Our inspectorate examines dams, locks, quay walls and intakes, and buys for its regions and partner agencies by open tender.
We need a tethered underwater inspection drone, carried to the water by hand, to replace dives in cold, dark or confined places.

1. Quantity: 300 a year.
2. Depth: 350 m, with a proof pressure 1.5 times that. Fresh and salt water. Stored and carried at -10 to 50 °C.
3. It must pass an opening 520 mm wide and 350 mm high, and be no longer than 850 mm, all without the tether. Mass in air at most 22 kg.
4. It must move and turn in every direction, hold any attitude, and reach 1.5 m/s ahead.
5. Two hours' work on one charge. Our chargers suit 21.6 V lithium-ion packs. Charging must not mean opening a watertight housing.
6. Forward picture in 4K, with at least 10,000 lumens of its own light.
7. Our reels carry a 6 mm tether with one twisted pair, for data and a 5 mA stop loop. The stop button, or a parted tether, must cut the drives without software.
8. Recovery by the tether: 1,000 N, pulling aft. Lifting by one hand on deck: 400 N upward.
9. Our tools weigh up to 0.5 kg in water, fix by two M5 screws 50 mm apart, and use 1.5 A at battery voltage and an RS-485 pair.
10. It must be trimmed to within 0.1 kg of neutral and float level, in either water, with or without a tool.
11. Propellers guarded against a hand. A damaged thruster must be changed on deck without opening a watertight housing.

The maker should be a general builder of marine equipment, with its own machining, fabrication and assembly, and regular suppliers of castings, forgings, extrusions, mouldings in plastic, rubber and foam, printed parts, springs, coatings, electronics and subsea fittings.

---

**What the depth and the deck ask**

Sea water at 350 m presses with 1,025 × 9.81 × 350 = 3.5 MPa, and the proof test with 5.3 MPa. On deck I carry 20 kg as the vehicle's mass. That is 196 N, so the 400 N lift is a brisk snatch at twice the weight. The tether's 1,000 N is the largest single pull.

**Round dry spaces, flooded everything else**

A flat-sided box is the easy shape for boards. But a panel 120 mm wide, held to 100 MPa, needs √(0.5 × 3.5 × 120² / 100) = 16 mm of aluminium. A 127 mm tube does it with 2.8 mm between its seal seats: 5.3 × 63.5 / 2.8 = 120 MPa at proof, in 6061-T6 that yields at about 240 MPa. I estimate that it buckles at 100 bar, against 53 on proof.

The hull is two tubes on a thick mid ring, closed by two caps. The ring holds the sockets for motors, lamps and deck, and the depth sensor, so its leads stay plugged while the tubes slide off. Each joint has two 114 × 3 mm O-rings, squeezed by 22%. Drawn tube is bored for the hull; ring and caps are turned. All are hard anodised.

**The batteries go low, in their own cans**

Packs inside the hull would save two cans and two cables. But a loaded can weighs about 1.57 kg and displaces 1.07 litres, so the pair is 0.95 kg heavy in the sea. With that weight 92 mm higher, on the hull's axis, the righting lever would lose 0.95 × 92 / 18.6 = 4.7 mm. I estimate the centre of buoyancy only 7.1 mm above the centre of mass, so little would be left. The packs therefore lie in two 66.7 mm cans in a pod below. Their cables loop round to two plugs at the stern, which also serve the charger.

**Six thrusters that point six ways**

Four level thrusters and two upright ones side by side cannot pitch the vehicle. Eight could, but eight motors at 9.2 A and two lamps at 2.3 A want 78 A; the packs give 60 A. Six canted thrusters give all six motions and take 6 × 9.2 + 2 × 2.3 = 59.8 A. That leaves nothing for a tool or the boards, so at full power the controller throttles the motors to keep each pack within 30 A.

The stern pair splays 48° outward and the bow pair toes in 35°, both canted 15°. The middle pair leans 40° from upright. At an estimated 33 N each, the thrust ahead is 2 × 33 × (0.646 + 0.791) = 95 N, less what holding pitch takes. The middle pair gives 2 × 33 × cos 40° = 51 N up or down.

**Motors that live in the water**

A dry motor needs a rotating seal at 35 bar, six times over. I flood the motors instead: epoxy-sealed stators, and polymer sleeves that water lubricates on a 5 mm stainless shaft. There is no gear. The propeller takes the motor's rated 0.35 N m at about 2,600 rpm, or 95 W at the shaft; 0.8 N m is there for reversing.

The propeller is 87 mm across, in glass-filled PBT, three of each hand. Duct and spider are polycarbonate, with oval bars edge-on to the flow. At 1,800 of each a year they are moulded, so the guard can be part of the duct.

**Arms and saddles**

Three saddles, milled from 24 mm plate, are screwed to the hull and carry arms, fairings and pod; the middle one also holds the top deck, together with the tow ring. Each arm is turned with a ball at its end, and a flat milled on the ball sets the thruster's angle. The lead runs inside. Each bow arm has a second ball-ended strut welded on, because its thruster hangs below the root.

**Lifting and towing**

The handle is 8 mm stainless bar on legs 110 mm apart. A hand 80 mm wide bends it by 400 × (110/4 − 80/8) = 7.0 N m, or 143 MPa, even with the corners taken as hinges; the steel yields at about 205. Its screws come up through a 4.76 mm aluminium deck, which takes the bending in place of the plastic cover; the cover is only squeezed under the heads of the deck's screws. Where the front leg overhangs the middle saddle by 35 mm, the deck sees 200 × 35 / (45 × 4.76² / 6) = 41 MPa, or 82 if that leg takes all 400 N.

The tow eye has its own 12 mm ring, which bears on the stern saddle. The eye stands 21 mm above the saddle's rim, so the neck, 28 mm wide, sees 1,000 × 21 / (28 × 12² / 6) = 31 MPa.

**Floating level in two waters**

Sixteen blocks of rigid closed-cell foam fill the covers. At 320 kg/m³ each litre lifts 0.7 kg in the sea, and I expect the foam to crush only at about 80 bar. Lighter foam would lift more but crush sooner.

The vehicle displaces about 18.2 litres, so fresh water takes away 18.2 × 0.025 = 0.46 kg of lift. A tool takes 0.5 kg. Twelve stainless plates, 83 g each in water, lie in two wells under the pod. Six come off for fresh water and six for the tool. Their slots let them slide 6 mm each way, which turns the full set's trim by 1.0 × 6 / (18.6 × 7.1) = 0.045 rad, or 2.6°.

**Covers that outgrow the metal**

Fairings, top cover, bow bezel and pod shell are PC-ABS, 2.5 mm thick. They have double curves, bosses and wells, which suits moulding and asks for draft. Plastic grows more than aluminium, so the fairings are located at the mid saddle and slotted at the ends; the pod tub is fast at the bow and slides at the stern.

**Power, heat and the stop loop**

Two packs of 194 Wh feed one power board, each through a fuse and a switch that keeps one pack from feeding the other. The tether's 5 mA lights an optocoupler that holds the motor supply on. Lose the current and the drives drop out, with no firmware involved.

The board's 40 W goes through a cold plate into the mid ring. I estimate 1.1 K/W, so 44 K above the water.

**Bought parts and leads**

Battery packs, the motors' stators and magnet rings, speed controllers, lamps, camera, glass dome, modem and wet-mate connectors are bought. Motor leads run through arms and flooded covers to the mid ring. The accessory socket is on the deck; the tool's M5 feet are under the pod.

**Order of build, and the spare part**

Wire the mid ring while it is open, slide on the tubes, close the caps and test under vacuum. Then fit bezel, lamps and side floats. Thruster, arm and lead are built at the bench as one leg. It enters its saddle, takes one M5 key screw and plugs in. Fairings, top module and pod follow, then trim in a tank.

To change a leg, take off the top module, tow eye and upper fairing, pull the plug and undo the key screw. A stern leg's lead lies behind the lower fairing, so there the pod and that fairing come off too.

**Check against the brief**

- Quantity: processes suit 300 a year; not costed.
- Depth and proof: missed as drawn. The tubes hold by calculation and are to be tested. The stern cap isn't shown to hold: its 12 mm floor sees up to 1.24 × 5.3 × 51² / 12² = 119 MPa, which its holes can double, so it has to be worked out in detail, and the floor thickened if it falls short. And the motor connectors are drawn in M10 shells, and pairs for 15 A at this depth are nearer 15 mm across. Before release a part must be chosen, and the size of six ports and the length of the mid ring worked out from it: the ports' 20 mm seats leave only 1.5 mm to saddle and tube.
- Temperature and salt: covers have room to grow, and three zinc anodes protect the aluminium that has bare-metal contact with them; to be tested.
- Size: met, at 463 mm wide, 318 mm high over the tether plug and about 745 mm long over the pod cables' loops, against 520, 350 and 850. Those loops stand well aft of the hull and can snag. That stays open: a clip or guard for them has to be drawn.
- Mass: met, with 22 kg allowed and about 18.6 kg estimated.
- Every direction and attitude: met by the layout. Tilting takes at most 18.6 × 9.81 × 0.0071 = 1.3 N m, and the thrusters give 2 × 33 × 0.11 = 7 N m in pitch, and as much in roll. The small righting lever makes tilting easy, but the controller must hold the vehicle steady.
- 1.5 m/s: to be tested. Even the full 95 N suffices only if drag area stays under 95 / (0.5 × 1,025 × 1.5²) = 0.082 m², and holding pitch takes part of it. Thrust also falls with speed, so both it and the drag must be worked out first; a shortfall asks for another propeller or slimmer covers.
- Two hours: to be tested. 388 Wh allows 194 W on average, and full lamps take 100 W of it, a tool 32 W and the boards about 10 W. Whether the other 52 W will do depends on the buyer's usual job, which we have yet to learn; if not, the packs must grow. At 1,300 W it lasts 18 minutes.
- Charging: met, through the stern plugs.
- Picture and light: met, 4K and 12,000 lumens.
- Tether and stop: the tether is met; the circuit needs no software to cut the drives, and is to be tested.
- Lift and tow: handle, deck and tow ring hold by calculation, the handle with the least margin; the screwed joints are to be pull-tested.
- Tool: met, with M5 threads 50 mm apart, 1.5 A and an RS-485 pair, but its lead runs round the outside to the deck, and with a tool under the pod the vehicle can't stand on its feet. So a deck cradle, not in the model yet, is to come in the box, to keep 20 kg from tipping on to a hand or foot. It takes the pod between lips, its legs are cut to clear the deepest tool that the buyer names, and its feet stand as far apart, both ways, as the hull's axis then stands high. The centre of mass lies below that axis, so it tips only past 26°.
- Trim: plates, taken off in pairs to keep it level, set it to within 83 g. With a tool in fresh water none is left to take off or slide, so the spread in weight has to be worked out and foam added to keep plates in hand; then this is to be tested. In fresh water the righting lever falls to about 4.5 mm.
- Guards: met for a hand, with gaps of about 15 mm at most; a finger still passes, and can be cut. So each duct has a yellow warning label, 22 mm across, sunk in the hub of its guard, and the manual rules that the stop button stays pressed while anyone is within reach of the propellers.
- Thruster change: met, though slow at the stern.

The model still has the M10 motor ports and the shorter mid ring.

design.py (build123d, millimetres) builds the pieces and their assembly, and ends with product, the parts list, where each made piece names the folder of its shop programs. Its other words: bodies: what moves as one, the first standing still; joins: how the copies of a body hold; joints: a tree, each at 0 in the pose drawn; order: each copy with the way it comes from, and how far; show: about six seconds of the product at work; yearly: how many are made in a year; spec: the ratings, loads, sizes and flows of such a product; drives: what moves each axis; tools: tool points with their payload; balances: it walks, flies, swims or balances; harnesses: wires and cables with their ends, holds and runs, cut to length. Part 1 of 4:

FILE: design.py
"""Tethered underwater inspection drone: six canted thrusters, a pressure hull under a flooded fairing, a battery pod.

x is starboard, y is ahead, z is up; the pod's feet stand on z = 0.
"""
import functools
import math
from bisect import bisect
from itertools import accumulate
from typing import NamedTuple

from build123d import *


SIDES = (1, -1)  # starboard, port
ENDS = (-1, 1)  # stern, bow
WALL = 2.5  # of all covers
DRAFT = 1.5
CORNER, BOSS_ROOT = WALL / 2, 0.8  # radii in the covers' inside corners, and at the roots of their bosses
SHUT_OFF = 4  # the lean of faces along which a mould's halves shut on each other
GROWTH = 1.2  # how far the end of a long moulding may shift on the metal, by shrinkage and from -10 to 50 C
PITCH = {2: 0.4, 3: 0.5, 4: 0.7, 5: 0.8, 8: 1.25}  # ISO coarse threads
CLEAR = {2: 2.4, 3: 3.4, 4: 4.5, 5: 5.5}  # ISO 273 medium

# Pressure hull, rated to 350 m: cap, tube, mid ring, tube, cap
HULL_Z, HULL_R = 135, 63.5
MID_HALF, TUBE_LENGTH, CAP_LENGTH, CAP_FLOOR = 35, 184, 36, 12
TUBE_BORE_R, SEAL_R, MOUTH_R, RING_BORE_R, RECESS_R = 58.75, 59.5, 60.7, 51, 55  # the O-rings pass the mouth and its screw holes with 1 to spare
SPIGOT, SPIGOT_STEP, SPIGOT_PLAY = 30, 12, 0.05
GROOVES, GROOVE_WIDTH, GROOVE_R = (16, 23), 4, 57.15  # O-rings 114 x 3, squeezed by 22%
JOINT_SCREW_AT, JOINT_ANGLES = 6, (30, 150, 270)
PRY_WIDTH, PRY_DEPTH = 11, 2  # notches by which tubes and lids are levered off
PORT_R, PORT_Y, PORT_SEAT_D, PORT_THREAD, PORT_HEAD = 62.5, 23.5, 20, 10, 8  # M10 x 1 ports on spot faces, in two rows round the mid ring
PORTS = {"stern": (-1, 12), "mid": (-1, 47), "bow": (1, 47), "lamp": (1, 12), "deck": (-1, 79)}  # row, and angle over the level on each side
FACE_CORD, FACE_GROOVE_WIDTH, FACE_GROOVE_DEPTH, PORT_SEAL, POWER_SEAL = 1.5, 2, 1.15, 12, 17  # O-rings under the fittings, squeezed by 23%
ELBOW_Z, ELBOW_REACH, MOUTH_THREAD, WET_PLUG_LENGTH = 11.5, 15, 5, 17  # low wet-mate sockets and their plugs
ANODE_R, ANODE_T, ANODE_Z, ANODE_Y = 11, 7, 214, -45
CAP_Y = MID_HALF + TUBE_LENGTH
FACE_Y = CAP_Y + CAP_LENGTH
WINDOW_R, DOME_R, DOME_WALL, DOME_FLANGE_R, DOME_FLANGE, DOME_SEAT = 30, 38, 5, 45, 5, 2
DOME_GROOVE_R, DOME_GROOVE_WIDTH, DOME_GROOVE_DEPTH = 38.75, 3.5, 1.9  # O-ring 75 x 2.5
RETAINER_R, RETAINER_HEIGHT, RETAINER_SCREW_R, BEZEL_SCREW_R = 54, 7, 49.5, 59.5

# Saddles, which carry arms, fairing, deck and pod
SADDLE_T, SADDLE_BORE_R, SADDLE_R, SADDLE_ANGLES = 24, 63.55, 68, (232, 308)
SADDLE_Y = CAP_Y + SADDLE_T / 2
EAR_HALF, EAR_SPREAD, LEAD_WINDOW, LEAD_WINDOW_R = 14, 24, 18, 82  # a thruster's plug passes the arm's seat and the window
FOOT_HALF, FOOT_Z, POD_BOLT_X, POD_BOLT_Y = 21, 62, 13, 225
TOW_T, TOW_HALF, TOW_SCREW_X, TOWER_HALF, TOWER_SCREW_X = 12, 14, 8, 27, 19
TOW_Y = -CAP_Y + TOW_T / 2
LANDS = {"stern": (25, 201), "mid": (54, 197), "bow": (54, 197)}  # x and z of the upper fairing's screws
STATIONS = {"stern": -SADDLE_Y, "mid": 0, "bow": SADDLE_Y}

# Fairing. Rows: y, half width, half width of the belly, top, seam, bottom, fullness above and below the seam
SEAM_Z, SEAM_GAP, SHOULDER_DEPTH, STERN_DOME = 174, 0.3, 57, 66
FAIRING = [
    (-236, 75, 75, 208, HULL_Z, 63, 2.45, 2.1),
    (-205, 79, 79, 208, HULL_Z, 63, 2.5, 2.1),
    (-120, 84, 84, 208, 155, 63, 2.7, 2.1),
    (-30, 86, 86, 208, SEAM_Z, 63, 3.0, 2.25),
    (25, 88, 86, 208, SEAM_Z, 63, 3.1, 2.25),
    (110, 116, 86, 207, SEAM_Z, 63, 4.2, 2.25),
    (165, 123, 86, 207, SEAM_Z, 63, 5.0, 2.25),
    (190, 123, 86, 207, SEAM_Z, 63, 5.0, 2.25),
    (220, 116, 86, 207, SEAM_Z, 63, 5.0, 2.25),
    (244, 106, 86, 207, SEAM_Z, 63, 5.0, 2.25),
]
NOSE = (FACE_Y + WALL, 101, 83, 204, SEAM_Z, 66, 4.6, 2.25)
KEEL_HALF = 25
EAR_NOTCHES = {"stern": (91, HULL_Z, 144), "mid": (151, SEAM_Z, 190)}  # lowest, widest and highest z
NOTCH_REACH = 120  # the seam's notches run on, out through the moulds' sides

# Top module. Half outlines (x, y) at its rim and its top
COVER_RIM_Z, COVER_TOP_Z, TAIL_Z, TAIL_Y = 200, 253, 243, -207
COVER_RIM = [(21, -223.5), (42, -170), (42, 196), (28, 214)]
COVER_TOP = [(18, -222), (36, -168), (36, 176), (25, 190)]
DECK_T, DECK_HALF, DECK_END_Y = 4.76, 27, 47
DECK_THREAD, DECK_PITCH = 16, 1.5  # M16 x 1.5: a socket's moulded-on 12.5 plug passes the 14.4 crests of deck and nut
DECK_Z = TAIL_Z - WALL - DECK_T
HANDLE_D, HANDLE_Y, HANDLE_SPAN, HANDLE_Z, HANDLE_BEND = 7.938, -75, 110, 292, 12
HANDLE_HEIGHT = HANDLE_Z - DECK_Z - DECK_T
TETHER_Y, ACCESSORY_Y, PLUG_HEIGHT, EYE_Z = -192, -104, 64, 224
EYE_REACH, EYE_STUD, CARABINER_LENGTH, GRIP_LENGTH = 17, 22, 102, 68

# Thrusters. Each stands on its axis z, with the origin in the middle of the duct and the arm toward +x
THRUSTER_X, STERN_Z, STERN_SPLAY, BOW_Z, BOW_TOE, CANT = 180, 151, 48, 130, 35, 15
MID_X, MID_LEAN = 146, 40
DUCT_R, DUCT_HALF, DUCT_BORE_R, DUCT_STEP_Z = 49, 21, 44.7, -14
GUARD_HUB_R, GUARD_RING_R, GUARD_RING, GUARD_BAR = 14, 30, (1.7, 4), (1.5, 3.6)  # ovals, across and along the flow
WARNING_R, WARNING_T = 11, 0.3  # a label, sunk in the hub of the duct's guard
SPIDER_R, SPIDER_T, SPIDER_SCREW_R, SPIDER_HUB_R, SPIDER_HUB_HALF = 46, 4.5, 12, 19, 8
SPIDER_STRUT = [(17.6, 4, 15), (33, 3.6, 11.5), (38.5, 6, 9.5), (47, 6, 8.5)]  # radius, and the oval across and along the flow
POD_FLANGE_R, FLANGE_Z, PILOT_R, PILOT, MOUNT_SCREW_R, LEAD_R = 17, -26, 7, 2, 13, 10
STATOR_Z, STATOR_LENGTH, STATOR_R, STATOR_BORE_R, TUBE_END_Z = -13.5, 18, 12, 5, 5
BUSH_R, SHAFT_R, SHAFT_HEAD_R, SHAFT_Z, COLLAR_Z = 3.5, 2.5, 3.5, -34.5, -34.2
BUSH_PRESS, BUSH_PLAY = 0.02, 0.03  # on the radius
MAGNET_Z, MAGNET_BORE_R, ROTOR_R, HUB_Z, HUB_STEP_Z, HUB_TOP_Z = -14, 12.4, 15, 6.1, 8, 12
PROP_R, PROP_PITCH, PROP_SKIRT_Z, PROP_TOP_Z, PROP_HUB_R, BLADE_Z, PROP_SCREW_R = 43.5, 70, -7, 14, 17.3, 3, 8.5
PROP_CORNER, HUB_CHAMFER = 1, 1.2  # the radius at the blades' roots and in the cup, which the rotor hub's chamfer clears
BLADE = [(12, 16, 2.8), (21, 26, 2.4), (32, 31, 1.9), (44, 23, 1.4)]  # radius, width, thickness

# Arms: a hollow shank, with a ball that carries the motor
BALL_R, BALL_FLAT, ELBOW_FLAT, SHANK_R, ARM_SPIGOT_R, ARM_SPIGOT, STRUT_SPIGOT, ARM_BORE = 19, 8.5, 14, 11, 9, 16, 6, 8
STERN_ARM, EAR_X, BOW_STRUT, MOUNT_SEAT_D, MOUNT_GRIP = 65, 89, 45, 6.5, 15.5
BALL_Z = FLANGE_Z - BALL_FLAT
LAMP_X, LAMP_Z, LAMP_R, LAMP_NECK_R, LAMP_NECK, LAMP_LENGTH, LAMP_TAIL = 81, 144, 23, 14.5, 15.5, 46, 30
HORN_R, HORN_SIZE, HORN_TIP_Y = 61.5, (16, 5.5), 298  # two bumpers reach 7 past the dome, above and below the camera's view

# Stern connectors, measured aft from the face of the stern cap
SOCKET_X, SOCKET_R, SOCKET_LENGTH, LOCK_RING_AT, LOCK_RING_T, LOCK_RING_R = 43, 15, 110, 58, 8, 18
SOCKET_FLANGE, SOCKET_FLANGE_R, SOCKET_SCREW = (31, 48, 6), 6, (9, 19)  # four screws at 2 N m hold each flange against the sleeve's torque
STEM_BORE, STEM_PLAY, STEM_SEAL, STEM_GROOVE_AT = 15, 0.03, 12.5, 4  # a second O-ring on the plain stem, in an H7 bore
SLEEVE_AT, SLEEVE_LENGTH, SLEEVE_R, FLUTES, FLUTE_R, FLUTE_DEPTH, POD_PLUG_LENGTH = 94, 26, 18.5, 8, 6, 1.2, 30

# Battery pod
POD_HALF, POD_Y, POD_END, POD_FLOOR_Z, POD_SEAM_Z, POD_TOP_Z, POD_TOP_HALF, POD_CORNER = 98, 6, 251, 4, 57, 94, 70, 4
POD_LUGS, POD_LUG_X = (-226, 18, 138), 86
POD_END_SCREW, POD_SLOPE_SCREWS, POD_CABLE_Z, POD_CABLE_D, GROMMET_D = (85, 40), (14, 33), 31, 10, 18
POD_SIDE_SCREW_Z, FRAME_HALF, WASHER_T = 48, 95, 0.8  # the side screws are drawn to 0.5 N m, over holes in which the tub can creep
POD_SLIP, TUB_BUSH, GUIDE_R, GUIDE_TOP_Z = 1.5, (3, 6), 5.2, 37  # the tub is fast at the bow, and slides on two bushes at the stern
FRAME_T, FRAME_Y, RAIL_T, RAIL_HALF, RAIL_SCREW_X = 9.53, 247.6, 6.35, 20, 13
CAN_X, CAN_Z, CAN_R, CAN_BORE_R, CAN_SEAL_R, CAN_LENGTH = 59, 43, 33.34, 30.93, 31.2, 290  # buckles at 110 bar
LID_T, LID_SPIGOT, LID_GROOVES, LID_GROOVE_WIDTH, LID_GROOVE_R, LID_SCREW_R = 8, 16, (4, 10), 3, 29.7, 23
PACK_R, PACK_LENGTH, PEG_R, PAD_T, PAD_ROOM = 30.6, 210, 14, 6, 4
RAIL_Z = FOOT_Z - WALL - RAIL_T
CAN_FRONT_Y = POD_Y + FRAME_Y - FRAME_T - LID_T
CAN_REAR_Y = CAN_FRONT_Y - CAN_LENGTH
FRAME_YS = (POD_Y - FRAME_Y + POD_SLIP + FRAME_T / 2, CAN_REAR_Y - LID_T - FRAME_T / 2, POD_Y + FRAME_Y - FRAME_T / 2)
SPACER_R, SPACER_WALL, SPACER_LENGTH = 30.5, 2, CAN_LENGTH - 2 * LID_SPIGOT - PACK_LENGTH - PAD_ROOM
# Two stacks of trim plates lie in wells under the tub, equally far from the centre of buoyancy: their number sets the weight, their slots the pitch
TRIM_YS, TRIM_PLATES, TRIM_SIZE, TRIM_SCREW_Y, TRIM_SLIDE = (-138, 142), (6, 6), (50, 108, 2.28), 30, 6
WELL_Z, WELL_ROOM, INSERT_R, INSERT_LENGTH = 24, 1.3, 2.5, 8  # the plates lie clear of the wells' corner radius
# A tool is bolted to two feet under the pod, midway between the stacks and lower than the plates that come off for it
TOOL_Y, TOOL_Z, TOOL_SPAN, TOOL_LEG, TOOL_BAR = sum(TRIM_YS) / 2, 3, 50, 12, (8, 18)
TOOL_LEGS = [(0, TOOL_Y + end * TOOL_SPAN / 2) for end in ENDS]
SIDE_DRAIN_D, SIDE_DRAIN_Z = 6, 13

# Trays and boards
TRAY_T, TRAY_BEND, TRAY_HALF, TRAY_LENGTH, TRAY_DROP = 3.04, 3.2, 44, 156, 18
TRAY_FLANGE, TRAY_SCREW, PLATE_SCREW = [(44, -37), (38, -44), (16, -56)], (35, -41), (15, -52)
BOARD_SIZE, BOARD_AT, BOARD_HOLES, STANDOFF = (84, 136, 1.6), 82, (74, 126), 8
TRAY_Y = MID_HALF + SPIGOT
BOARD_Y = TRAY_Y + BOARD_AT
BOARD_Z = HULL_Z - TRAY_DROP - TRAY_T + STANDOFF
BOARD_TOP = BOARD_Z + BOARD_SIZE[2]
PLATE_T, PLATE_HALF, PLATE_LENGTH, PLATE_R, PLATE_STANDOFF = 7.938, 42, 152.4, 58.5, 10  # the cold plate under the power board
PLATE_DROP = HULL_Z - BOARD_Z + PLATE_STANDOFF - PLATE_T
GAP_PAD, PROBE_SIZE = (80, 92, 2.5), (10, 9, 2)
ESC_SIZE, ESC_Y, ESC_SOCKET_Y = (13, 48, 18), 21, 14
INLET_X, INLET_Y = 15, -60.5
# Along the power board: the plate is cut away under the inlets' posts, and relieved under the rows of clipped leads; the pad covers the rest
POST_NOTCH_HALF, POST_NOTCH_Y, POST_NOTCH_R, LEAD_RELIEFS, LEAD_RELIEF_DEPTH, GAP_PAD_Y = 30, -53, 5, [(-3, 7), (39, 66)], 1.5, -7
ESC_XS = {"stern": 35, "mid": 21, "bow": 7}
VIDEO_AT, VIDEO_SIZE, MODEM_AT, MODEM_SIZE = (0, 42), (55, 40, 14), (23, -12), (30, 56, 12)
BRACKET_T, BRACKET_SCREW_X, CAMERA_SCREW = 2.28, 39, 12

UP, DOWN = (Align.CENTER, Align.CENTER, Align.MIN), (Align.CENTER, Align.CENTER, Align.MAX)
X, Y, Z = Vector(1, 0, 0), Vector(0, 1, 0), Vector(0, 0, 1)


# ---------------------------------------------------------------- places

def sin(angle):
    return math.sin(math.radians(angle))


def cos(angle):
    return math.cos(math.radians(angle))


def tan(angle):
    return math.tan(math.radians(angle))


def polar(radius, angle, z=0):
    return Vector(radius * cos(angle), radius * sin(angle), z)


def facing(at, way, toward=None):
    """A place whose z points along way, and whose x leans toward the other direction."""
    way = Vector(way).normalized()
    if toward is None:
        toward = Y if abs(way.X) > 0.9 else X
    return Plane(at, x_dir=toward - way * toward.dot(way), z_dir=way).location


def lengthwise(end, y, x=0, z=HULL_Z):
    """A place whose z points to the bow (1) or the stern (-1), with its y upward."""
    return facing((x, y, z), Y * end, X * -end)


def point(place, *at):
    return (place * Pos(*at)).position


def heading(place, *way):
    return point(place, *way) - place.position


class Arm(NamedTuple):
    """ball: its centre; out: from the root to the ball; face: the way the ball's flat looks; length: shoulder to ball."""
    ball: Vector
    out: Vector
    face: Vector
    length: float

    @property
    def place(self):
        return facing(self.ball, -self.out, self.face)

    @property
    def bend(self):
        return self.out.get_angle(self.face)

    @property
    def shoulder(self):
        return self.ball - self.out * self.length


def arm(name, side=1):
    if name == "stern":
        axis = Vector(side * sin(STERN_SPLAY) * cos(CANT), cos(STERN_SPLAY) * cos(CANT), sin(CANT))
        ball = Vector(side * THRUSTER_X + BALL_Z * axis.X, -SADDLE_Y, STERN_Z + BALL_Z * axis.Z)
        return Arm(ball, Vector(axis.X, 0, axis.Z).normalized(), axis, STERN_ARM)
    if name == "mid":
        reach = MID_X + BALL_Z * sin(MID_LEAN)
        return Arm(Vector(side * reach, 0, SEAM_Z), X * side, Vector(side * sin(MID_LEAN), 0, -cos(MID_LEAN)), reach - EAR_X)
    axis = Vector(side * sin(BOW_TOE) * cos(CANT), -cos(BOW_TOE) * cos(CANT), -sin(CANT))
    ball = Vector(side * THRUSTER_X + BALL_Z * axis.X, SADDLE_Y, BOW_Z + BALL_Z * axis.Z)
    elbow = Vector(ball.X - side * math.sqrt(BOW_STRUT**2 - (SEAM_Z - ball.Z) ** 2), SADDLE_Y, SEAM_Z)
    down = (ball - elbow).normalized()
    return Arm(ball, down, axis, BOW_STRUT - ELBOW_FLAT) if name == "strut" else Arm(elbow, X * side, down, abs(elbow.X) - EAR_X)


def thruster_place(station, side):
    carrier = arm("strut" if station == "bow" else station, side)
    return facing(carrier.ball - carrier.face * BALL_Z, carrier.face, -carrier.out)


def window_angle(station):
    """How far above the level a saddle's starboard window stands, just inside the arm's mouth."""
    root = arm(station)
    mouth = root.shoulder - root.out * (ARM_SPIGOT + 3)
    return round(math.degrees(math.atan2(mouth.Z - HULL_Z, mouth.X)))


def radial(y, angle, radius, side=1):
    """A place round the hull that looks outward."""
    out = Vector(side * cos(angle), 0, sin(angle))
    return facing(Vector(0, y, HULL_Z) + out * radius, out, Y)


def port_place(name, side):
    """A socket's seat on the mid ring; its x points away from the saddle."""
    row, angle = PORTS[name]
    return radial(row * PORT_Y, angle, PORT_R, side) * Rot(Z=90 - 90 * row)


def slope_place(side, y, up):
    """A place on the sloping side of the pod's lid, so far up from the seam."""
    along = Vector(side * (POD_TOP_HALF - POD_HALF), 0, POD_TOP_Z - POD_SEAM_Z).normalized()
    return facing(Vector(side * POD_HALF, y, POD_SEAM_Z) + along * up, (side * along.Z, 0, abs(along.X)))


# ---------------------------------------------------------------- features

class Bore(NamedTuple):
    """A drilled hole. tap: its thread; sink: its countersink; flat: a flat bottom; ream: a fit."""
    at: Vector
    along: Vector
    d: float
    depth: float
    tap: float = 0
    pitch: float = 0
    tap_depth: float = 0
    sink: float = 0
    flat: bool = False
    ream: bool = False


def tapped(at, along, size, depth, pitch=None):
    pitch = pitch or PITCH[size]
    return Bore(Vector(at), Vector(along), round(size - pitch, 1), depth + 2 * pitch, size, pitch, depth)


def clearance(at, along, size, depth, sunk=None):
    """sunk: how far the head of an ISO 10642 screw lies under the face."""
    return Bore(Vector(at), Vector(along), CLEAR[size], depth, sink=0 if sunk is None else 2.24 * size + 2 * sunk)


def drill(bores):
    """Cuts the holes in the part that is being built."""
    for bore in bores:
        with Locations(facing(bore.at, -bore.along)):
            Cylinder(bore.d / 2, bore.depth, align=DOWN, mode=Mode.SUBTRACT)
            if bore.tap:
                Cylinder(bore.tap / 2, bore.tap_depth, align=DOWN, mode=Mode.SUBTRACT)
            if bore.ream:
                with Locations((0, 0, -bore.depth)):
                    Cone(0, bore.d / 2, 0.3 * bore.d, align=DOWN, mode=Mode.SUBTRACT)
            if bore.sink:
                Cone(bore.d / 2, bore.sink / 2, (bore.sink - bore.d) / 2, align=DOWN, mode=Mode.SUBTRACT)


def outline(points, plane=Plane.XY, radius=0):
    with BuildSketch(plane) as sketch:
        with BuildLine():
            Polyline(*points, close=True)
        make_face()
        if radius:
            fillet(sketch.vertices(), radius)
    return sketch.sketch


def both_sides(half):
    return [*half, *((-x, y) for x, y in reversed(half))]


def turn(profile, mode=Mode.ADD):
    """Revolves a profile of (radius, z) about z, in the part that is being built."""
    revolve(outline(profile, Plane.XZ), Axis.Z, mode=mode)


def turned(profile, bores=()):
    with BuildPart() as piece:
        turn(profile)
        drill(bores)
    return piece.part


def ring(inner, outer, z0, z1):
    return [(inner, z0), (outer, z0), (outer, z1), (inner, z1)]


def level(edges, at, axis="Z"):
    """Those edges that lie wholly at one height, or at one place along another axis."""
    return edges.filter_by(lambda edge: all(abs(getattr(edge @ t, axis) - at) < 0.001 for t in (0, 0.3, 1)))


def hexagon(across, z=0):
    with BuildSketch(Plane.XY.offset(z)) as sketch:
        RegularPolygon(across / 2, 6, major_radius=False, rotation=30)
    return sketch.sketch


def slab(half_x, half_y, z, radius, at=(0, 0)):
    with BuildSketch(Plane.XY.offset(z)) as sketch:
        with Locations(at):
            RectangleRounded(2 * half_x, 2 * half_y, radius)
    return sketch.sketch



def spigot(z, way):
    """From the shoulder at z to the tip, without the grooves; 0.1 of play in the tube, with a 20 degree lead-in."""
    mouth, seal = MOUTH_R - SPIGOT_PLAY, SEAL_R - SPIGOT_PLAY
    steps = [(mouth, 0), (mouth, SPIGOT_STEP - 0.5), (seal, SPIGOT_STEP), (seal, SPIGOT - 1.5), (seal - 0.55, SPIGOT)]
    return [(r, z + way * along) for r, along in steps]


def seal_grooves(z, way):
    return [sorted((z + way * at, z + way * (at + GROOVE_WIDTH))) for at in GROOVES]


def port_bores(angle, z):
    inward = polar(-1, angle)
    return [Bore(polar(HULL_R, angle, z), inward, PORT_SEAT_D, HULL_R - PORT_R, flat=True), tapped(polar(PORT_R, angle, z), inward, 10, 11, 1)]


def ring_bores(z, joints):
    """The saddle's screws at z, and the screws of each tube."""
    return [*(tapped(polar(HULL_R, a, z), polar(-1, a), 4, 7) for a in SADDLE_ANGLES),
            *(tapped(polar(MOUTH_R, a, at), polar(-1, a), 3, 6.2) for at in joints for a in JOINT_ANGLES)]


CAP_OUTSIDE = [*reversed(spigot(0, -1)), (HULL_R, 0), (HULL_R, CAP_LENGTH - 1), (HULL_R - 1, CAP_LENGTH)]
CAP_POCKET = [(RECESS_R + 0.5, -SPIGOT), (RECESS_R, 0.5 - SPIGOT), (RECESS_R, -SPIGOT_STEP), (RING_BORE_R, RECESS_R - RING_BORE_R - SPIGOT_STEP),
              (RING_BORE_R, CAP_LENGTH - CAP_FLOOR)]
CAP_WINDOW = [(DOME_FLANGE_R + 0.6, CAP_LENGTH), (DOME_FLANGE_R + 0.2, CAP_LENGTH - 0.4), (DOME_FLANGE_R + 0.2, CAP_LENGTH - DOME_SEAT),
              (WINDOW_R, CAP_LENGTH - DOME_SEAT), (WINDOW_R, CAP_LENGTH - CAP_FLOOR)]
MID_OUTSIDE = [*reversed(spigot(-MID_HALF, -1)), (HULL_R - 0.5, -MID_HALF), (HULL_R, 0.5 - MID_HALF),
               (HULL_R, MID_HALF - 0.5), (HULL_R - 0.5, MID_HALF), *spigot(MID_HALF, 1)]
MID_INSIDE = [(RING_BORE_R + 0.5, -TRAY_Y), (RING_BORE_R, 0.5 - TRAY_Y), (RING_BORE_R, TRAY_Y - 0.5), (RING_BORE_R + 0.5, TRAY_Y)]
MID_RECESS = (5, MID_HALF + 1)  # under each row of ports
TUBE_MOUTH = [(MOUTH_R + 0.4, 0), (MOUTH_R, 1.1), (MOUTH_R, SPIGOT_STEP + 0.2), (SEAL_R, SPIGOT_STEP + 3.5), (SEAL_R, TUBE_LENGTH / 2 + 1)]
TUBE_WAIST = [(SEAL_R, SPIGOT), (MOUTH_R, SPIGOT + 4)]  # between its seats the wall is 2.8 thick, and buckles at 100 bar
RETAINER_OUTSIDE = [(RETAINER_R, 0), (RETAINER_R, RETAINER_HEIGHT - 0.5), (RETAINER_R - 0.5, RETAINER_HEIGHT)]
RETAINER_STEP = DOME_FLANGE - DOME_SEAT + 0.15  # the glass floats on its O-ring, and is never pinched
RETAINER_INSIDE = [(DOME_FLANGE_R + 0.2, 0), (DOME_FLANGE_R + 0.2, RETAINER_STEP), (DOME_R + 0.5, RETAINER_STEP), (DOME_R + 0.5, RETAINER_HEIGHT)]
RETAINER_ANGLES, BEZEL_ANGLES = range(0, 360, 60), range(45, 360, 90)

SOCKET_SCREWS = [(sx * SOCKET_SCREW[0], sy * SOCKET_SCREW[1]) for sx in SIDES for sy in SIDES]
STERN_CAP_BORES = [*ring_bores(SADDLE_T / 2, [-JOINT_SCREW_AT]), tapped((0, 0, CAP_LENGTH), -Z, 10, 15, 1),
                   *(Bore(Vector(s * SOCKET_X, 0, CAP_LENGTH), -Z, STEM_BORE, CAP_FLOOR + 3, sink=STEM_BORE + 1.2, ream=True) for s in SIDES),
                   *(tapped((s * SOCKET_X + x, y, CAP_LENGTH), -Z, 4, 7.5) for s in SIDES for x, y in SOCKET_SCREWS)]
BOW_CAP_BORES = [*ring_bores(SADDLE_T / 2, [-JOINT_SCREW_AT]),
                 *(tapped((s * BRACKET_SCREW_X, 0, CAP_LENGTH - CAP_FLOOR), Z, 3, 4.5) for s in SIDES)]
BOW_FACE_BORES = [*(tapped(polar(RETAINER_SCREW_R, a, CAP_LENGTH), -Z, 3, 6.5) for a in RETAINER_ANGLES),
                  *(tapped(polar(BEZEL_SCREW_R, a, CAP_LENGTH), -Z, 3, 6.5) for a in BEZEL_ANGLES)]
SENSOR_ANGLE = PORTS["deck"][1]
MID_RING_BORES = [*ring_bores(0, [e * (MID_HALF + JOINT_SCREW_AT) for e in ENDS]), *port_bores(180 - SENSOR_ANGLE, PORT_Y),
                  *(bore for row, angle in PORTS.values() for a in (angle, 180 - angle) for bore in port_bores(a, row * PORT_Y)),
                  *(tapped((x, y, e * TRAY_Y), Z * -e, 3, 9) for e, spots in zip(ENDS, ([TRAY_SCREW, PLATE_SCREW], [TRAY_SCREW])) for x, y in both_sides(spots))]
TUBE_BORES = [clearance(polar(HULL_R, a, z), polar(-1, a), 3, 6, sunk=0.1) for z in (JOINT_SCREW_AT, TUBE_LENGTH - JOINT_SCREW_AT) for a in JOINT_ANGLES]
RETAINER_BORES = [clearance(polar(RETAINER_SCREW_R, a, RETAINER_HEIGHT), -Z, 3, RETAINER_HEIGHT + 1, sunk=0) for a in RETAINER_ANGLES]


def make_hull_tube():
    end = [*TUBE_MOUTH[:-1], *TUBE_WAIST]
    with BuildPart() as piece:
        turn([*end, *((r, TUBE_LENGTH - z) for r, z in reversed(end)), (HULL_R, TUBE_LENGTH), (HULL_R, 0)])
        with Locations((0, 0, 0), (0, 0, TUBE_LENGTH)):
            Box(3 * HULL_R, PRY_WIDTH, 2 * PRY_DEPTH, mode=Mode.SUBTRACT)
        drill(TUBE_BORES)
    return piece.part


def make_mid_ring():
    with BuildPart() as piece:
        turn([*MID_OUTSIDE, *reversed(MID_INSIDE)])
        for end in ENDS:
            turn(ring(0, RECESS_R, *(end * z for z in MID_RECESS)), Mode.SUBTRACT)
            for groove in seal_grooves(end * MID_HALF, end):
                turn(ring(GROOVE_R, HULL_R, *groove), Mode.SUBTRACT)
        drill(MID_RING_BORES)
    return piece.part


def make_stern_cap():
    with BuildPart() as piece:
        turn([*CAP_OUTSIDE, (0, CAP_LENGTH), (0, CAP_LENGTH - CAP_FLOOR), *reversed(CAP_POCKET)])
        for groove in seal_grooves(0, -1):
            turn(ring(GROOVE_R, HULL_R, *groove), Mode.SUBTRACT)
        drill(STERN_CAP_BORES)
    return piece.part


def make_bow_cap():
    seat = CAP_LENGTH - DOME_SEAT
    with BuildPart() as piece:
        turn([*CAP_OUTSIDE, *CAP_WINDOW, *reversed(CAP_POCKET)])
        for groove in seal_grooves(0, -1):
            turn(ring(GROOVE_R, HULL_R, *groove), Mode.SUBTRACT)
        turn(ring(DOME_GROOVE_R - DOME_GROOVE_WIDTH / 2, DOME_GROOVE_R + DOME_GROOVE_WIDTH / 2, seat - DOME_GROOVE_DEPTH, seat), Mode.SUBTRACT)
        drill(BOW_CAP_BORES + BOW_FACE_BORES)
    return piece.part


def make_dome_retainer():
    return turned([*RETAINER_OUTSIDE, *reversed(RETAINER_INSIDE)], RETAINER_BORES)


def make_dome():
    with BuildPart() as piece:
        Sphere(DOME_R, arc_size1=0, align=UP)
        Cylinder(DOME_FLANGE_R, DOME_FLANGE, align=UP)
        Sphere(DOME_R - DOME_WALL, mode=Mode.SUBTRACT)
    return piece.part


def face_groove(seal, z=0, way=1):
    """Cuts the groove of an O-ring in a face of the part that is being built."""
    turn(ring(seal / 2, seal / 2 + FACE_GROOVE_WIDTH, z, z + way * FACE_GROOVE_DEPTH), Mode.SUBTRACT)


def make_port_fitting(thread=10, seal=PORT_SEAL, across=16, head=PORT_HEAD):
    """A penetrator, vent or sensor: a threaded stem, a flange that holds the O-ring, and a hexagon."""
    with BuildPart() as piece:
        Cylinder(thread / 2, PORT_THREAD, align=DOWN)
        Cylinder(seal / 2 + FACE_GROOVE_WIDTH + 1.5, 2.2, align=UP)
        extrude(hexagon(across), head)
        face_groove(seal)
    return piece.part


def wet_mouth(length):
    """The M10 x 1 mouth of a wet-mate socket, which ends at z = 0."""
    return turned([(0, -length), (5, -length), (5, 0), (3.25, 0), (3.25, -MOUTH_THREAD - 0.5), (0, -MOUTH_THREAD - 0.5)])


def make_wet_socket():
    """Its elbow swivels, and is set along the hull once the stem is tight."""
    with BuildPart() as piece:
        add(make_port_fitting(head=5))
        Cylinder(6, ELBOW_Z + 6, align=UP)
        add(facing((ELBOW_REACH, 0, ELBOW_Z), X) * wet_mouth(ELBOW_REACH))
    return piece.part


def make_wet_plug():
    """Moulded on its cable's jacket; a locking ring draws its nose and two O-rings into the socket."""
    return turned([(0, -MOUTH_THREAD), (3.2, -MOUTH_THREAD), (3.2, 0), (5, 0), (5, -MOUTH_THREAD), (6.25, -MOUTH_THREAD), (6.25, 5), (5, 6),
                   (3.5, WET_PLUG_LENGTH), (0, WET_PLUG_LENGTH)])


def make_anode():
    return turned(ring(0, ANODE_R, 0, ANODE_T), [clearance((0, 0, ANODE_T), -Z, 4, ANODE_T, sunk=0)])


# ---------------------------------------------------------------- saddles and arms

def on_saddle(at):
    """A point of the vehicle, seen in a saddle's plane."""
    return Vector(at.X, at.Z - HULL_Z)


def saddle_sketch(station):
    root, angle = arm(station), window_angle(station)
    face, across = on_saddle(root.shoulder), Vector(-root.out.Z, root.out.X) * EAR_HALF
    land_x, land_z = LANDS[station]
    ear = [(0, 0), polar(SADDLE_R - 1, angle - EAR_SPREAD), face - across, face + across, polar(SADDLE_R - 1, angle + EAR_SPREAD)]
    if station == "bow":  # a deeper ear, for the lamp
        ear[1:3] = [polar(SADDLE_R - 1, -20), (LAMP_X + 12, -2), (LAMP_X + 12, 17), face - across]
    shapes = [outline(ear), outline(ring(0, land_x + 4.5, 0, land_z - HULL_Z)), outline(ring(0, FOOT_HALF, FOOT_Z - HULL_Z, 0))]
    if station == "mid":
        shapes.append(outline(ring(0, TOWER_HALF, 0, DECK_Z - HULL_Z)))
    with BuildSketch() as sketch:
        add(shapes)
        mirror(about=Plane.YZ)
        Circle(SADDLE_R)
        offset(amount=5)
        offset(amount=-5)  # leaves the cutter's radius in the inside corners
        Circle(SADDLE_BORE_R, mode=Mode.SUBTRACT)
        with Locations(*(Rot(Z=a) * Pos(LEAD_WINDOW_R - 15, 0) for a in (angle, 180 - angle))):
            RectangleRounded(30, LEAD_WINDOW, 5, mode=Mode.SUBTRACT)
    return sketch.sketch


def saddle_bores(station):
    """The saddle's face z = SADDLE_T looks to the nearer end of the vehicle."""
    root, middle, foot = arm(station), Z * (SADDLE_T / 2), FOOT_Z - HULL_Z
    land_x, land_z = LANDS[station]
    bores = [clearance(polar(SADDLE_R, a) + middle, polar(-1, a), 4, 6, sunk=0.2) for a in SADDLE_ANGLES]
    bores.append(tapped(Y * foot + middle, Y, 4, 12))
    for side in SIDES:
        root = arm(station, side)
        face, inward = on_saddle(root.shoulder), Vector(-root.out.X, -root.out.Z)
        bores += [Bore(face + middle, inward, 2 * ARM_SPIGOT_R, ARM_SPIGOT + 7, ream=True),
                  clearance(face + inward * (ARM_SPIGOT / 2) + Z * SADDLE_T, -Z, 5, 6, sunk=0),
                  tapped(Vector(side * land_x, land_z - HULL_Z) + middle, -Y, 4, 11 if station == "stern" else 7)]
        if station != "mid":
            bores.append(tapped((side * POD_BOLT_X, foot, POD_BOLT_Y - CAP_Y), Y, 5, 14))
        if station == "bow":
            bores.append(tapped((side * LAMP_X, LAMP_Z - HULL_Z, SADDLE_T), -Z, 14, SADDLE_T + 3, 1.5))
    return bores


def make_saddle(station):
    with BuildPart() as piece:
        extrude(saddle_sketch(station), SADDLE_T, dir=Z)
        drill(saddle_bores(station))
    return piece.part


def tow_ring_sketch():
    with BuildSketch() as sketch:
        Circle(SADDLE_R)
        Rectangle(2 * TOW_HALF, DECK_Z - HULL_Z, align=(Align.CENTER, Align.MIN))
        fillet(sketch.vertices().filter_by_position(Axis.Y, HULL_R, SADDLE_R), 5)
        Circle(SADDLE_BORE_R + 0.1, mode=Mode.SUBTRACT)
    return sketch.sketch


TOWER_BORES = [*(tapped((s * TOWER_SCREW_X, DECK_Z - HULL_Z, SADDLE_T / 2), -Y, 4, 10) for s in SIDES),
               *(tapped((s * TOWER_HALF, ANODE_Z - HULL_Z, SADDLE_T / 2), X * -s, 4, 7) for s in SIDES)]
TOW_RING_BORES = [*(clearance(polar(SADDLE_R, a, TOW_T / 2), polar(-1, a), 3, 6, sunk=0.5) for a in JOINT_ANGLES),
                  *(tapped((s * TOW_SCREW_X, DECK_Z - HULL_Z, TOW_T / 2), -Y, 4, 10) for s in SIDES),
                  tapped((0, EYE_Z - HULL_Z, TOW_T), -Z, 8, TOW_T + 3)]


def make_mid_saddle():
    with BuildPart() as piece:
        add(make_saddle("mid"))
        drill(TOWER_BORES)
    return piece.part


def make_tow_ring():
    """Takes the tether's pull from the eye, and bears on the stern saddle."""
    with BuildPart() as piece:
        extrude(tow_ring_sketch(), TOW_T)
        drill(TOW_RING_BORES)
    return piece.part


def arm_shank(name):
    """From where the shank leaves the ball to the tip of the spigot, which has 0.06 of play."""
    length, fit = arm(name).length, ARM_SPIGOT_R - 0.03
    tip = length + (STRUT_SPIGOT if name == "strut" else ARM_SPIGOT)
    return [(SHANK_R, math.sqrt(BALL_R**2 - SHANK_R**2)), (SHANK_R, length), (fit, length), (fit, tip - 0.6), (fit - 0.6, tip)]


def arm_flat(name):
    normal = Vector(sin(arm(name).bend), 0, -cos(arm(name).bend))
    return facing(normal * (ELBOW_FLAT if name == "bow" else BALL_FLAT), normal, Z)


def arm_pockets(name):
    """x on the flat, diameter and depth: the strut's seat, or the motor's pilot and the way for its lead."""
    return [(0, 2 * ARM_SPIGOT_R, STRUT_SPIGOT + 0.5), (0, 14, ELBOW_FLAT + 4)] if name == "bow" else [(0, 2 * PILOT_R, 12), (LEAD_R - 0.5, 8, 19)]


def arm_bores(name):
    key_z, flat = arm(name).length + ARM_SPIGOT / 2, arm_flat(name)
    keys = {"stern": [tapped((-ARM_SPIGOT_R, 0, key_z), X, 5, 7)], "strut": []}
    bores = keys.get(name, [tapped((0, s * ARM_SPIGOT_R, key_z), Y * -s, 5, 7) for s in SIDES])
    bores.append(Bore(Z * arm_shank(name)[-1][1], -Z, ARM_BORE, 4, sink=14))  # a flared mouth for the lead
    if name != "bow":
        for side in SIDES:
            bores += [Bore(point(flat, 0, side * MOUNT_SCREW_R, -2 * BALL_R), heading(flat, Z), MOUNT_SEAT_D, 2 * BALL_R - MOUNT_GRIP, flat=True),
                      clearance(point(flat, 0, side * MOUNT_SCREW_R, 0), heading(flat, -Z), 3, MOUNT_GRIP + 1)]
    return bores


def make_arm(name):
    shank = arm_shank(name)
    with BuildPart() as piece:
        Sphere(BALL_R, rotation=(0, 0, 180))
        turn([(0, 0), (SHANK_R, 0), *shank[1:], (0, shank[-1][1])])
        turn([(0, -0.3 * ARM_BORE), (ARM_BORE / 2, 0), (ARM_BORE / 2, shank[-1][1]), (0, shank[-1][1])], Mode.SUBTRACT)
        split(bisect_by=Plane(arm_flat(name)), keep=Keep.BOTTOM)
        for x, d, depth in arm_pockets(name):
            with Locations(arm_flat(name) * Pos(x, 0)):
                Cylinder(d / 2, depth, align=DOWN, mode=Mode.SUBTRACT)
        drill(arm_bores(name))
    return piece.part


# ---------------------------------------------------------------- thrusters

def oval(place, across, along):
    with BuildSketch(Plane(place)) as sketch:
        Ellipse(along / 2, across / 2)
    return sketch.sketch


def guard_ring(radius, z):
    revolve(oval(facing(polar(radius, 15, z), polar(1, 105), Z), *GUARD_RING), Axis.Z)


def guard_web(hub, rim, z):
    """Adds swept spokes from the hub to a ring, and forks from there to the rim, all edge-on to the flow. It keeps off a hand, not a finger."""
    guard_ring(GUARD_RING_R, z)
    for angle in range(0, 360, 60):
        forks = [(polar(GUARD_RING_R, angle, z), polar(rim, angle + lean, z)) for lean in (-17, 17)]
        for a, b in [(polar(hub - 1, angle + 10, z), polar(GUARD_RING_R, angle + 30, z)), *forks]:
            extrude(oval(facing(a, b - a, Z), *GUARD_BAR), (b - a).length)


SPIDER_Z = (DUCT_STEP_Z - DUCT_HALF) / 2
GUARD_Z = DUCT_HALF - GUARD_RING[1] / 2
SPIDER_ANGLES, SPIDER_SCREW_ANGLES = (0, 120, 240), (50, 230)
DUCT_SEAT_R = DUCT_R - 0.7
DUCT_BORES = [Bore(polar(DUCT_R, a, SPIDER_Z), polar(-1, a), 3.1, 5) for a in SPIDER_ANGLES]
SPIDER_BORES = [Bore(polar(SPIDER_R, a, SPIDER_Z), polar(-1, a), 2.5, 7.7) for a in SPIDER_ANGLES]


def make_duct(bores=DUCT_BORES):
    mouth, lip_r, skirt = -DUCT_HALF - 1, (DUCT_R + DUCT_BORE_R) / 2, DUCT_HALF - GUARD_RING[1]
    with BuildPart() as piece:
        with BuildSketch(Plane.XZ):
            with BuildLine():
                inside = Polyline((DUCT_BORE_R, GUARD_Z), (DUCT_BORE_R + 0.5, DUCT_STEP_Z), (SPIDER_R + 0.1, DUCT_STEP_Z), (SPIDER_R + 0.17, mouth + 0.9))
                outside = Line((DUCT_SEAT_R - 0.1, mouth + 0.9), (DUCT_R, GUARD_Z))
                ThreePointArc(inside @ 1, (SPIDER_R + 1.2, mouth), outside @ 0)  # both lips are round, since either is the inlet
                ThreePointArc(outside @ 1, (lip_r, DUCT_HALF), inside @ 0)
            make_face()
        revolve(axis=Axis.Z)
        turn([(0, GUARD_Z), (GUARD_HUB_R - 2.5, GUARD_Z), (GUARD_HUB_R - 1.5, skirt), (GUARD_HUB_R - 0.3, skirt), (GUARD_HUB_R, GUARD_Z), (GUARD_HUB_R - 0.3, DUCT_HALF),
              (WARNING_R + 0.3, DUCT_HALF), (WARNING_R + 0.2, DUCT_HALF - WARNING_T), (0, DUCT_HALF - WARNING_T)])
        guard_web(GUARD_HUB_R, lip_r, GUARD_Z)
        drill(bores)
    return piece.part


def make_motor_spider(bores=SPIDER_BORES):
    """Carries the duct on three streamlined struts, whose tips swell for its screws, and guards the propeller on that side. The hub lies in the lee of the arm's ball."""
    foot, floor, top = SPIDER_Z - SPIDER_HUB_HALF, SPIDER_T - DUCT_HALF, SPIDER_Z + SPIDER_HUB_HALF
    with BuildPart() as strut:
        loft([oval(facing((radius, 0, SPIDER_Z), X, Z), *size) for radius, *size in SPIDER_STRUT], ruled=True)
        turn([(SPIDER_R, foot), (DUCT_R, foot), (DUCT_R, top), (DUCT_BORE_R, top), (DUCT_BORE_R + 0.2, DUCT_STEP_Z), (SPIDER_R, DUCT_STEP_Z)], Mode.SUBTRACT)  # the duct's seat
    with BuildPart() as piece:
        turn([(0, -DUCT_HALF), (POD_FLANGE_R + 0.15, -DUCT_HALF), (POD_FLANGE_R + 0.3, foot), (SPIDER_HUB_R - 0.3, foot), (SPIDER_HUB_R, SPIDER_Z),
              (SPIDER_HUB_R - 0.8, top), (ROTOR_R + 1.1, top), (ROTOR_R + 0.8, floor), (0, floor)])
        guard_ring(SPIDER_R - 1, SPIDER_Z)
        guard_web(SPIDER_HUB_R, SPIDER_R - 1, SPIDER_Z)
        with PolarLocations(0, len(SPIDER_ANGLES)):
            add(strut.part)
        for at, radius in ((Vector(), STATOR_BORE_R + 1.1), (X * LEAD_R, 2.8), *((polar(SPIDER_SCREW_R, a), CLEAR[3] / 2) for a in SPIDER_SCREW_ANGLES)):
            with Locations(at - Z * DUCT_HALF):
                Cone(radius + 0.06, radius, DUCT_HALF + SPIDER_Z, align=UP, mode=Mode.SUBTRACT)
                Hole(radius)
        drill(bores)
    return piece.part


# The flooded motor
MOTOR_BASE = [(PILOT_R - 0.45, FLANGE_Z - PILOT), (PILOT_R - 0.05, FLANGE_Z - PILOT + 0.4), (PILOT_R - 0.05, FLANGE_Z), (POD_FLANGE_R, FLANGE_Z),
              (POD_FLANGE_R, -DUCT_HALF), (STATOR_BORE_R + 1, -DUCT_HALF), (STATOR_BORE_R + 1, STATOR_Z), (STATOR_BORE_R - 0.03, STATOR_Z),
              (STATOR_BORE_R - 0.03, TUBE_END_Z - 0.3), (STATOR_BORE_R - 0.33, TUBE_END_Z)]
MOTOR_BASE_BORES = [Bore(Vector(LEAD_R, 0, FLANGE_Z), Z, 5.6, 6), *(tapped((0, s * MOUNT_SCREW_R, FLANGE_Z), Z, 3, 6.5) for s in SIDES),
                    *(tapped(polar(SPIDER_SCREW_R, a, FLANGE_Z), Z, 3, 6.5) for a in SPIDER_SCREW_ANGLES)]
ROTOR_HUB = [(MAGNET_BORE_R - 0.33, HUB_Z), (MAGNET_BORE_R - 0.03, HUB_Z + 0.3), (MAGNET_BORE_R - 0.03, HUB_STEP_Z), (ROTOR_R, HUB_STEP_Z),
             (ROTOR_R, HUB_TOP_Z - HUB_CHAMFER), (ROTOR_R - HUB_CHAMFER, HUB_TOP_Z)]
ROTOR_HUB_BORE = 2 * SHAFT_R - 0.015  # pressed lightly on the shaft, up to its head, which takes the thrust
ROTOR_HUB_BORES = [tapped((s * PROP_SCREW_R, 0, HUB_TOP_Z), -Z, 3, 7.5) for s in SIDES]
SHAFT = [(SHAFT_R - 0.3, SHAFT_Z), (SHAFT_R, SHAFT_Z + 0.3), (SHAFT_R, HUB_TOP_Z), (SHAFT_HEAD_R, HUB_TOP_Z), (SHAFT_HEAD_R, PROP_TOP_Z)]


def make_motor_base():
    return turned([*MOTOR_BASE, (BUSH_R, TUBE_END_Z), (BUSH_R, FLANGE_Z - PILOT)], MOTOR_BASE_BORES)


def make_rotor_hub():
    return turned([*ROTOR_HUB, (ROTOR_HUB_BORE / 2, HUB_TOP_Z), (ROTOR_HUB_BORE / 2, HUB_Z)], ROTOR_HUB_BORES)


def make_rotor_shaft():
    return turned([(0, SHAFT_Z), *SHAFT, (0, PROP_TOP_Z)])


def make_stator():
    """Nine wound teeth, sealed in epoxy; its jacketed cable leaves by a potted tail, which keys it to the base."""
    with BuildPart() as piece:
        turn(ring(STATOR_BORE_R, STATOR_R, STATOR_Z, STATOR_Z + STATOR_LENGTH))
        with PolarLocations(STATOR_R, 9, start_angle=20):
            Box(3, 1.2, 2 * STATOR_LENGTH, mode=Mode.SUBTRACT)
        with Locations((LEAD_R - 0.5, 0, FLANGE_Z)):
            Cylinder(2.1, STATOR_Z - FLANGE_Z, align=UP)
    return piece.part


def make_magnet_ring():
    """Twelve magnets in a steel ring."""
    with BuildPart() as piece:
        turn(ring(MAGNET_BORE_R, ROTOR_R, MAGNET_Z, HUB_STEP_Z))
        with Locations((0, 0, MAGNET_Z)), PolarLocations(MAGNET_BORE_R, 12):
            Box(2.6, 1, STATOR_LENGTH + 1, align=UP, mode=Mode.SUBTRACT)
    return piece.part


def make_sleeve_bearing():
    """Drawn free. Pressed 0.04 tight into its H7 seat, its bore closes from 5.10 to 5.06 on the 5.00 shaft."""
    bore, outside = SHAFT_R + BUSH_PRESS + BUSH_PLAY, BUSH_R + BUSH_PRESS
    return turned([(bore, -5), (outside - 0.3, -5), (outside, -4.5), (outside, 0), (5.5, 0), (5.5, 1), (bore, 1)])


def make_shaft_collar():
    return turned(ring(SHAFT_R + 0.01, 5, 0, 5), [Bore(Vector(-5, 0, 2.5), X, 3, 4)])


def blade_section(radius, width, thickness, hand):
    """A lens with blunt edges, set at the pitch of its radius."""
    rise = hand * PROP_PITCH / (2 * math.pi * radius)
    half, bulge, land = width / 2, thickness / 2 * math.hypot(1, rise), 0.4
    with BuildSketch(Plane.YZ.offset(radius)) as sketch:
        with BuildLine():
            back, face = (Spline((-half, BLADE_Z - rise * half + s * land), (0, BLADE_Z + s * bulge), (half, BLADE_Z + rise * half + s * land)) for s in SIDES)
            Line(back @ 0, face @ 0)
            Line(back @ 1, face @ 1)
        make_face()
    return sketch.sketch


def under_blade(hand, margin, lift):
    """The room between a blade's chord and the hub's skirt."""
    floor, chord, sections = PROP_SKIRT_Z - 1, BLADE_Z + lift, []
    for radius, width, _ in BLADE:
        half = width / 2 + margin
        rise = half * hand * PROP_PITCH / (2 * math.pi * radius)
        sections.append(outline([(-half - 1, floor), (-half, chord - rise), (half, chord + rise), (half + 1, floor)], Plane.YZ.offset(radius)))
    with BuildPart() as room:
        loft(sections)
    return room.part

def make_propeller(hand):
    height = PROP_TOP_Z - PROP_SKIRT_Z
    with BuildPart() as root:  # under each blade the hub's draft runs the other way
        with Locations((0, 0, PROP_SKIRT_Z)):
            Cone(PROP_HUB_R + 0.2, PROP_HUB_R + 0.45, height, rotation=(0, 0, 180), align=UP)
        add(under_blade(hand, 0.6, 0.2), mode=Mode.INTERSECT)
    with BuildPart() as blade:
        loft([blade_section(*row, hand) for row in BLADE])
        Cylinder(PROP_R, 2 * DUCT_HALF, rotation=(0, 0, 180), mode=Mode.INTERSECT)
    with BuildPart() as piece:
        with Locations((0, 0, PROP_SKIRT_Z)):
            Cone(PROP_HUB_R, PROP_HUB_R - 0.25, height, rotation=(0, 0, 60), align=UP)
        fillet(piece.edges().sort_by(Axis.Z)[-1], 2)
        with PolarLocations(0, 3):
            add(blade.part)
            add(root.part)
        on_hub = piece.edges().filter_by(lambda edge: all(abs(math.hypot((edge @ t).X, (edge @ t).Y) - PROP_HUB_R) < 0.6 for t in (0, 0.5, 1)))
        fillet(on_hub.filter_by(lambda edge: edge.length > height and abs((edge @ 0.5).Z - BLADE_Z) < 2), PROP_CORNER)
        turn([(0, PROP_SKIRT_Z), (ROTOR_R + 0.35, PROP_SKIRT_Z), (ROTOR_R + 0.1, HUB_TOP_Z), (0, HUB_TOP_Z)], Mode.SUBTRACT)
        fillet(level(piece.edges(Select.LAST), HUB_TOP_Z), PROP_CORNER)
        Hole(SHAFT_HEAD_R + 0.15)
        with PolarLocations(PROP_SCREW_R, 2):
            Hole(CLEAR[3] / 2)
    return piece.part


# ---------------------------------------------------------------- fairing

def spline_through(fine, count, way):
    """A spline through evenly spaced points of a half section; it leaves the seam upward (1) or downward (-1), with draft."""
    run = [0, *accumulate((b - a).length for a, b in zip(fine, fine[1:]))]
    spots = [(bisect(run, s := run[-1] * k / count) - 1, s) for k in range(1, count)]
    points = [fine[0], *(fine[i] + (fine[i + 1] - fine[i]) * ((s - run[i]) / (run[i + 1] - run[i])) for i, s in spots), fine[-1]]
    tangents = [Vector(-tan(DRAFT), 0, way * s).normalized() * (run[-1] / count) for s in SIDES]
    return Edge.make_spline(points, tangents, parameters=list(range(count + 1)), scale=False)


def section(y, half, belly, top, seam, bottom, above, below, wall=0):
    """The fairing's outline across y: a full crown over the seam, and under it shoulders that blend into the belly."""
    crown, under = [], []
    for step in range(361):
        across, rise = cos(step / 2), sin(step / 2) if 0 < step < 360 else 0
        high, deep = (top - seam) * rise ** (2 / above), (seam - bottom) * rise ** (2 / below)
        shoulder = (half - belly) / (1 + (deep / (SHOULDER_DEPTH - wall)) ** 12)
        crown.append(Vector(math.copysign((half - high * tan(DRAFT)) * abs(across) ** (2 / above), across), y, seam + high))
        under.append(Vector(math.copysign((belly - deep * tan(DRAFT)) * abs(across) ** (2 / below) + shoulder, across), y, seam - deep))
    return Wire([spline_through(crown, 20, 1), spline_through(under, 28, -1)])


def inset(row, wall, slope=0):
    y, half, belly, top, seam, bottom, *fullness = row
    return (y, half - wall * math.hypot(1, slope), belly - wall, top - wall, seam, bottom + wall, *fullness)


def fairing_rows(wall=0, count=44):
    """Rows at even steps on curves that never overshoot the given ones, beginning with the stern's dome."""
    near = zip(FAIRING, [FAIRING[0], *FAIRING], [*FAIRING[1:], FAIRING[-1]])
    rows = [inset(row, wall, (b[1] - b[2] - a[1] + a[2]) / (b[0] - a[0])) for row, a, b in near]
    y, half, belly, top, seam, bottom, *fullness = rows[0]
    rows[:0] = [(y - (STERN_DOME - wall) * cos(a), half * sin(a), belly * sin(a), seam + (top - seam) * sin(a), seam, seam + (bottom - seam) * sin(a), *fullness) for a in range(10, 90, 10)]
    steps = [math.hypot(b[0] - a[0], b[2] - a[2]) for a, b in zip(rows, rows[1:])]
    rates = [[(v - u) / h for u, v in zip(a, b)] for a, b, h in zip(rows, rows[1:], steps)]
    slopes = [rates[0], *([2 * p * q / (p + q) if p * q > 0 else 0 for p, q in zip(a, b)] for a, b in zip(rates, rates[1:])), rates[-1]]
    run, even = [0, *accumulate(steps)], []
    for i in range(count):
        s = i * run[-1] / (count - 1)
        k = min(bisect(run, s), len(steps)) - 1
        t, h = (s - run[k]) / steps[k], steps[k]
        even.append([(1 + 2 * t) * (1 - t) ** 2 * a + t * (1 - t) ** 2 * h * p + t * t * (3 - 2 * t) * b + t * t * (t - 1) * h * q
                     for a, b, p, q in zip(rows[k], rows[k + 1], slopes[k], slopes[k + 1])])
    return even


@functools.cache
def fairing_body(wall=0):
    """The fairing's skin as a solid, or the room that lies a wall inside it and runs out of the open bow."""
    rows = fairing_rows(wall)
    rows[-1][0] += bool(wall) * 0.5
    return Solid.make_loft([section(*row, wall) for row in rows])


def beyond_seam(way, shift):
    """All that lies above (1) or below (-1) the seam, from so far above it."""
    line = [(row[0], row[4] + shift) for row in fairing_rows() if FAIRING[0][0] <= row[0] <= 0]
    with BuildPart() as room:
        with BuildSketch(Plane.YZ):
            with BuildLine():
                Spline(*line, tangents=[(1, 0), (1, 0)])
                Polyline(line[-1], (400, line[-1][1]), (400, HULL_Z + way * 200), (-400, HULL_Z + way * 200), (-400, line[0][1]), line[0])
            make_face()
        extrude(amount=200, both=True)
    return room.part


@functools.cache
def seam_notches():
    """What passes through the seam: the stern sockets and, between them, the test pump's hose; the saddles' ears and the bow arms."""
    with BuildPart() as notches:
        with Locations(*(lengthwise(-1, -FACE_Y, x) for x in (-SOCKET_X, 0, SOCKET_X))):
            Cylinder(SOCKET_R + 0.6, NOTCH_REACH, align=UP)
        for side in SIDES:
            with Locations(facing((side * EAR_X, SADDLE_Y, SEAM_Z), X * side)):
                Cylinder(SHANK_R + GROWTH, NOTCH_REACH, align=UP)
            for station, (low, widest, high) in EAR_NOTCHES.items():
                half = SADDLE_T / 2 + GROWTH
                edge = [(half, low), (half + (widest - low) * tan(3), widest), (half, high)]
                extrude(outline(both_sides(edge), Plane((side * 50, STATIONS[station], 0), x_dir=Y, z_dir=X)), NOTCH_REACH, dir=X * side)
    return notches.part


def fairing_hole(radius, station):
    """Round at the mid saddle, which locates the fairings, and a slot at the others."""
    with BuildSketch() as hole:
        with Locations((0, STATIONS[station])):
            Circle(radius) if station == "mid" else SlotCenterToCenter(1.5 * GROWTH, 2 * radius, rotation=90)
    return hole.sketch


def fairing_pins(radius, lift):
    """A drafted pin over each screw of the upper fairing."""
    with BuildPart() as pins:
        for station, (x, land) in LANDS.items():
            for side in SIDES:
                loft([Pos(side * x, 0, land + lift + z) * fairing_hole(radius + z * tan(DRAFT), station) for z in (0, 10, 20)])
    return pins.part


def upper_room():
    """The room under the upper fairing, less the bosses of its screws."""
    with BuildPart() as room:
        add(fairing_body(WALL))
        add(fairing_pins(6.3, 0), mode=Mode.SUBTRACT)
    return room.part


@functools.cache
def upper_openings():
    """The well for the top module, and the screws' wells and holes."""
    with BuildPart() as openings:
        with BuildSketch(Plane.XY.offset(COVER_RIM_Z - 8)):
            add(outline(both_sides(COVER_RIM), radius=8))
            offset(amount=0.3)
        extrude(amount=20, dir=Z)
        add(fairing_pins(4.3, WALL))
        add(fairing_pins(CLEAR[4] / 2, -1))
    return openings.part


def make_upper_fairing():
    with BuildPart() as piece:
        add(fairing_body())
        add(beyond_seam(-1, SEAM_GAP), mode=Mode.SUBTRACT)
        add(seam_notches(), mode=Mode.SUBTRACT)
        add(upper_openings(), mode=Mode.SUBTRACT)
        add(upper_room(), mode=Mode.SUBTRACT)
    return piece.part


def keel(wall=0):
    """The flat of the belly, between the saddles' feet and the pod's rail."""
    stern, bow, z = -CAP_Y - SADDLE_T - GROWTH - CORNER - WALL + wall, FAIRING[-1][0] + (1 if wall else -0.5), FOOT_Z - WALL + wall
    with BuildPart() as body:
        loft([outline(both_sides([(KEEL_HALF - wall + grow, stern - grow), (KEEL_HALF - wall + grow, bow)]), Plane.XY.offset(z + 20 * grow)) for grow in (0, 0.8)])
        if wall:
            fillet(body.edges() - level(body.edges(), bow, "Y") - body.edges().group_by(Axis.Z)[-1], CORNER)
    return body.part


@functools.cache
def lower_body():
    """The fairing's skin with the keel, which a radius blends into the belly."""
    with BuildPart() as body:
        add(fairing_body())
        add(keel())
        fillet(body.edges(Select.NEW).filter_by(lambda edge: (edge @ 0.5).Y < CAP_Y), CORNER)
    return body.part


@functools.cache
def lower_openings():
    """Screw holes, and the slots by which the fairing floods and drains."""
    with BuildPart() as openings:
        with BuildSketch(Plane.XY.offset(FOOT_Z - WALL - 1)):
            add([fairing_hole(CLEAR[4] / 2, station) for station in STATIONS])
            with GridLocations(2 * POD_BOLT_X, 2 * POD_BOLT_Y, 2, 2):
                Circle(2.5 + GROWTH)
            with Locations(*((0, e * 145) for e in ENDS)), GridLocations(0, 30, 1, 4):
                SlotOverall(30, 6)
            with Locations(*((s * RAIL_SCREW_X, FRAME_YS[1]) for s in SIDES)):
                Circle(6)
        extrude(amount=WALL + 2)
    return openings.part
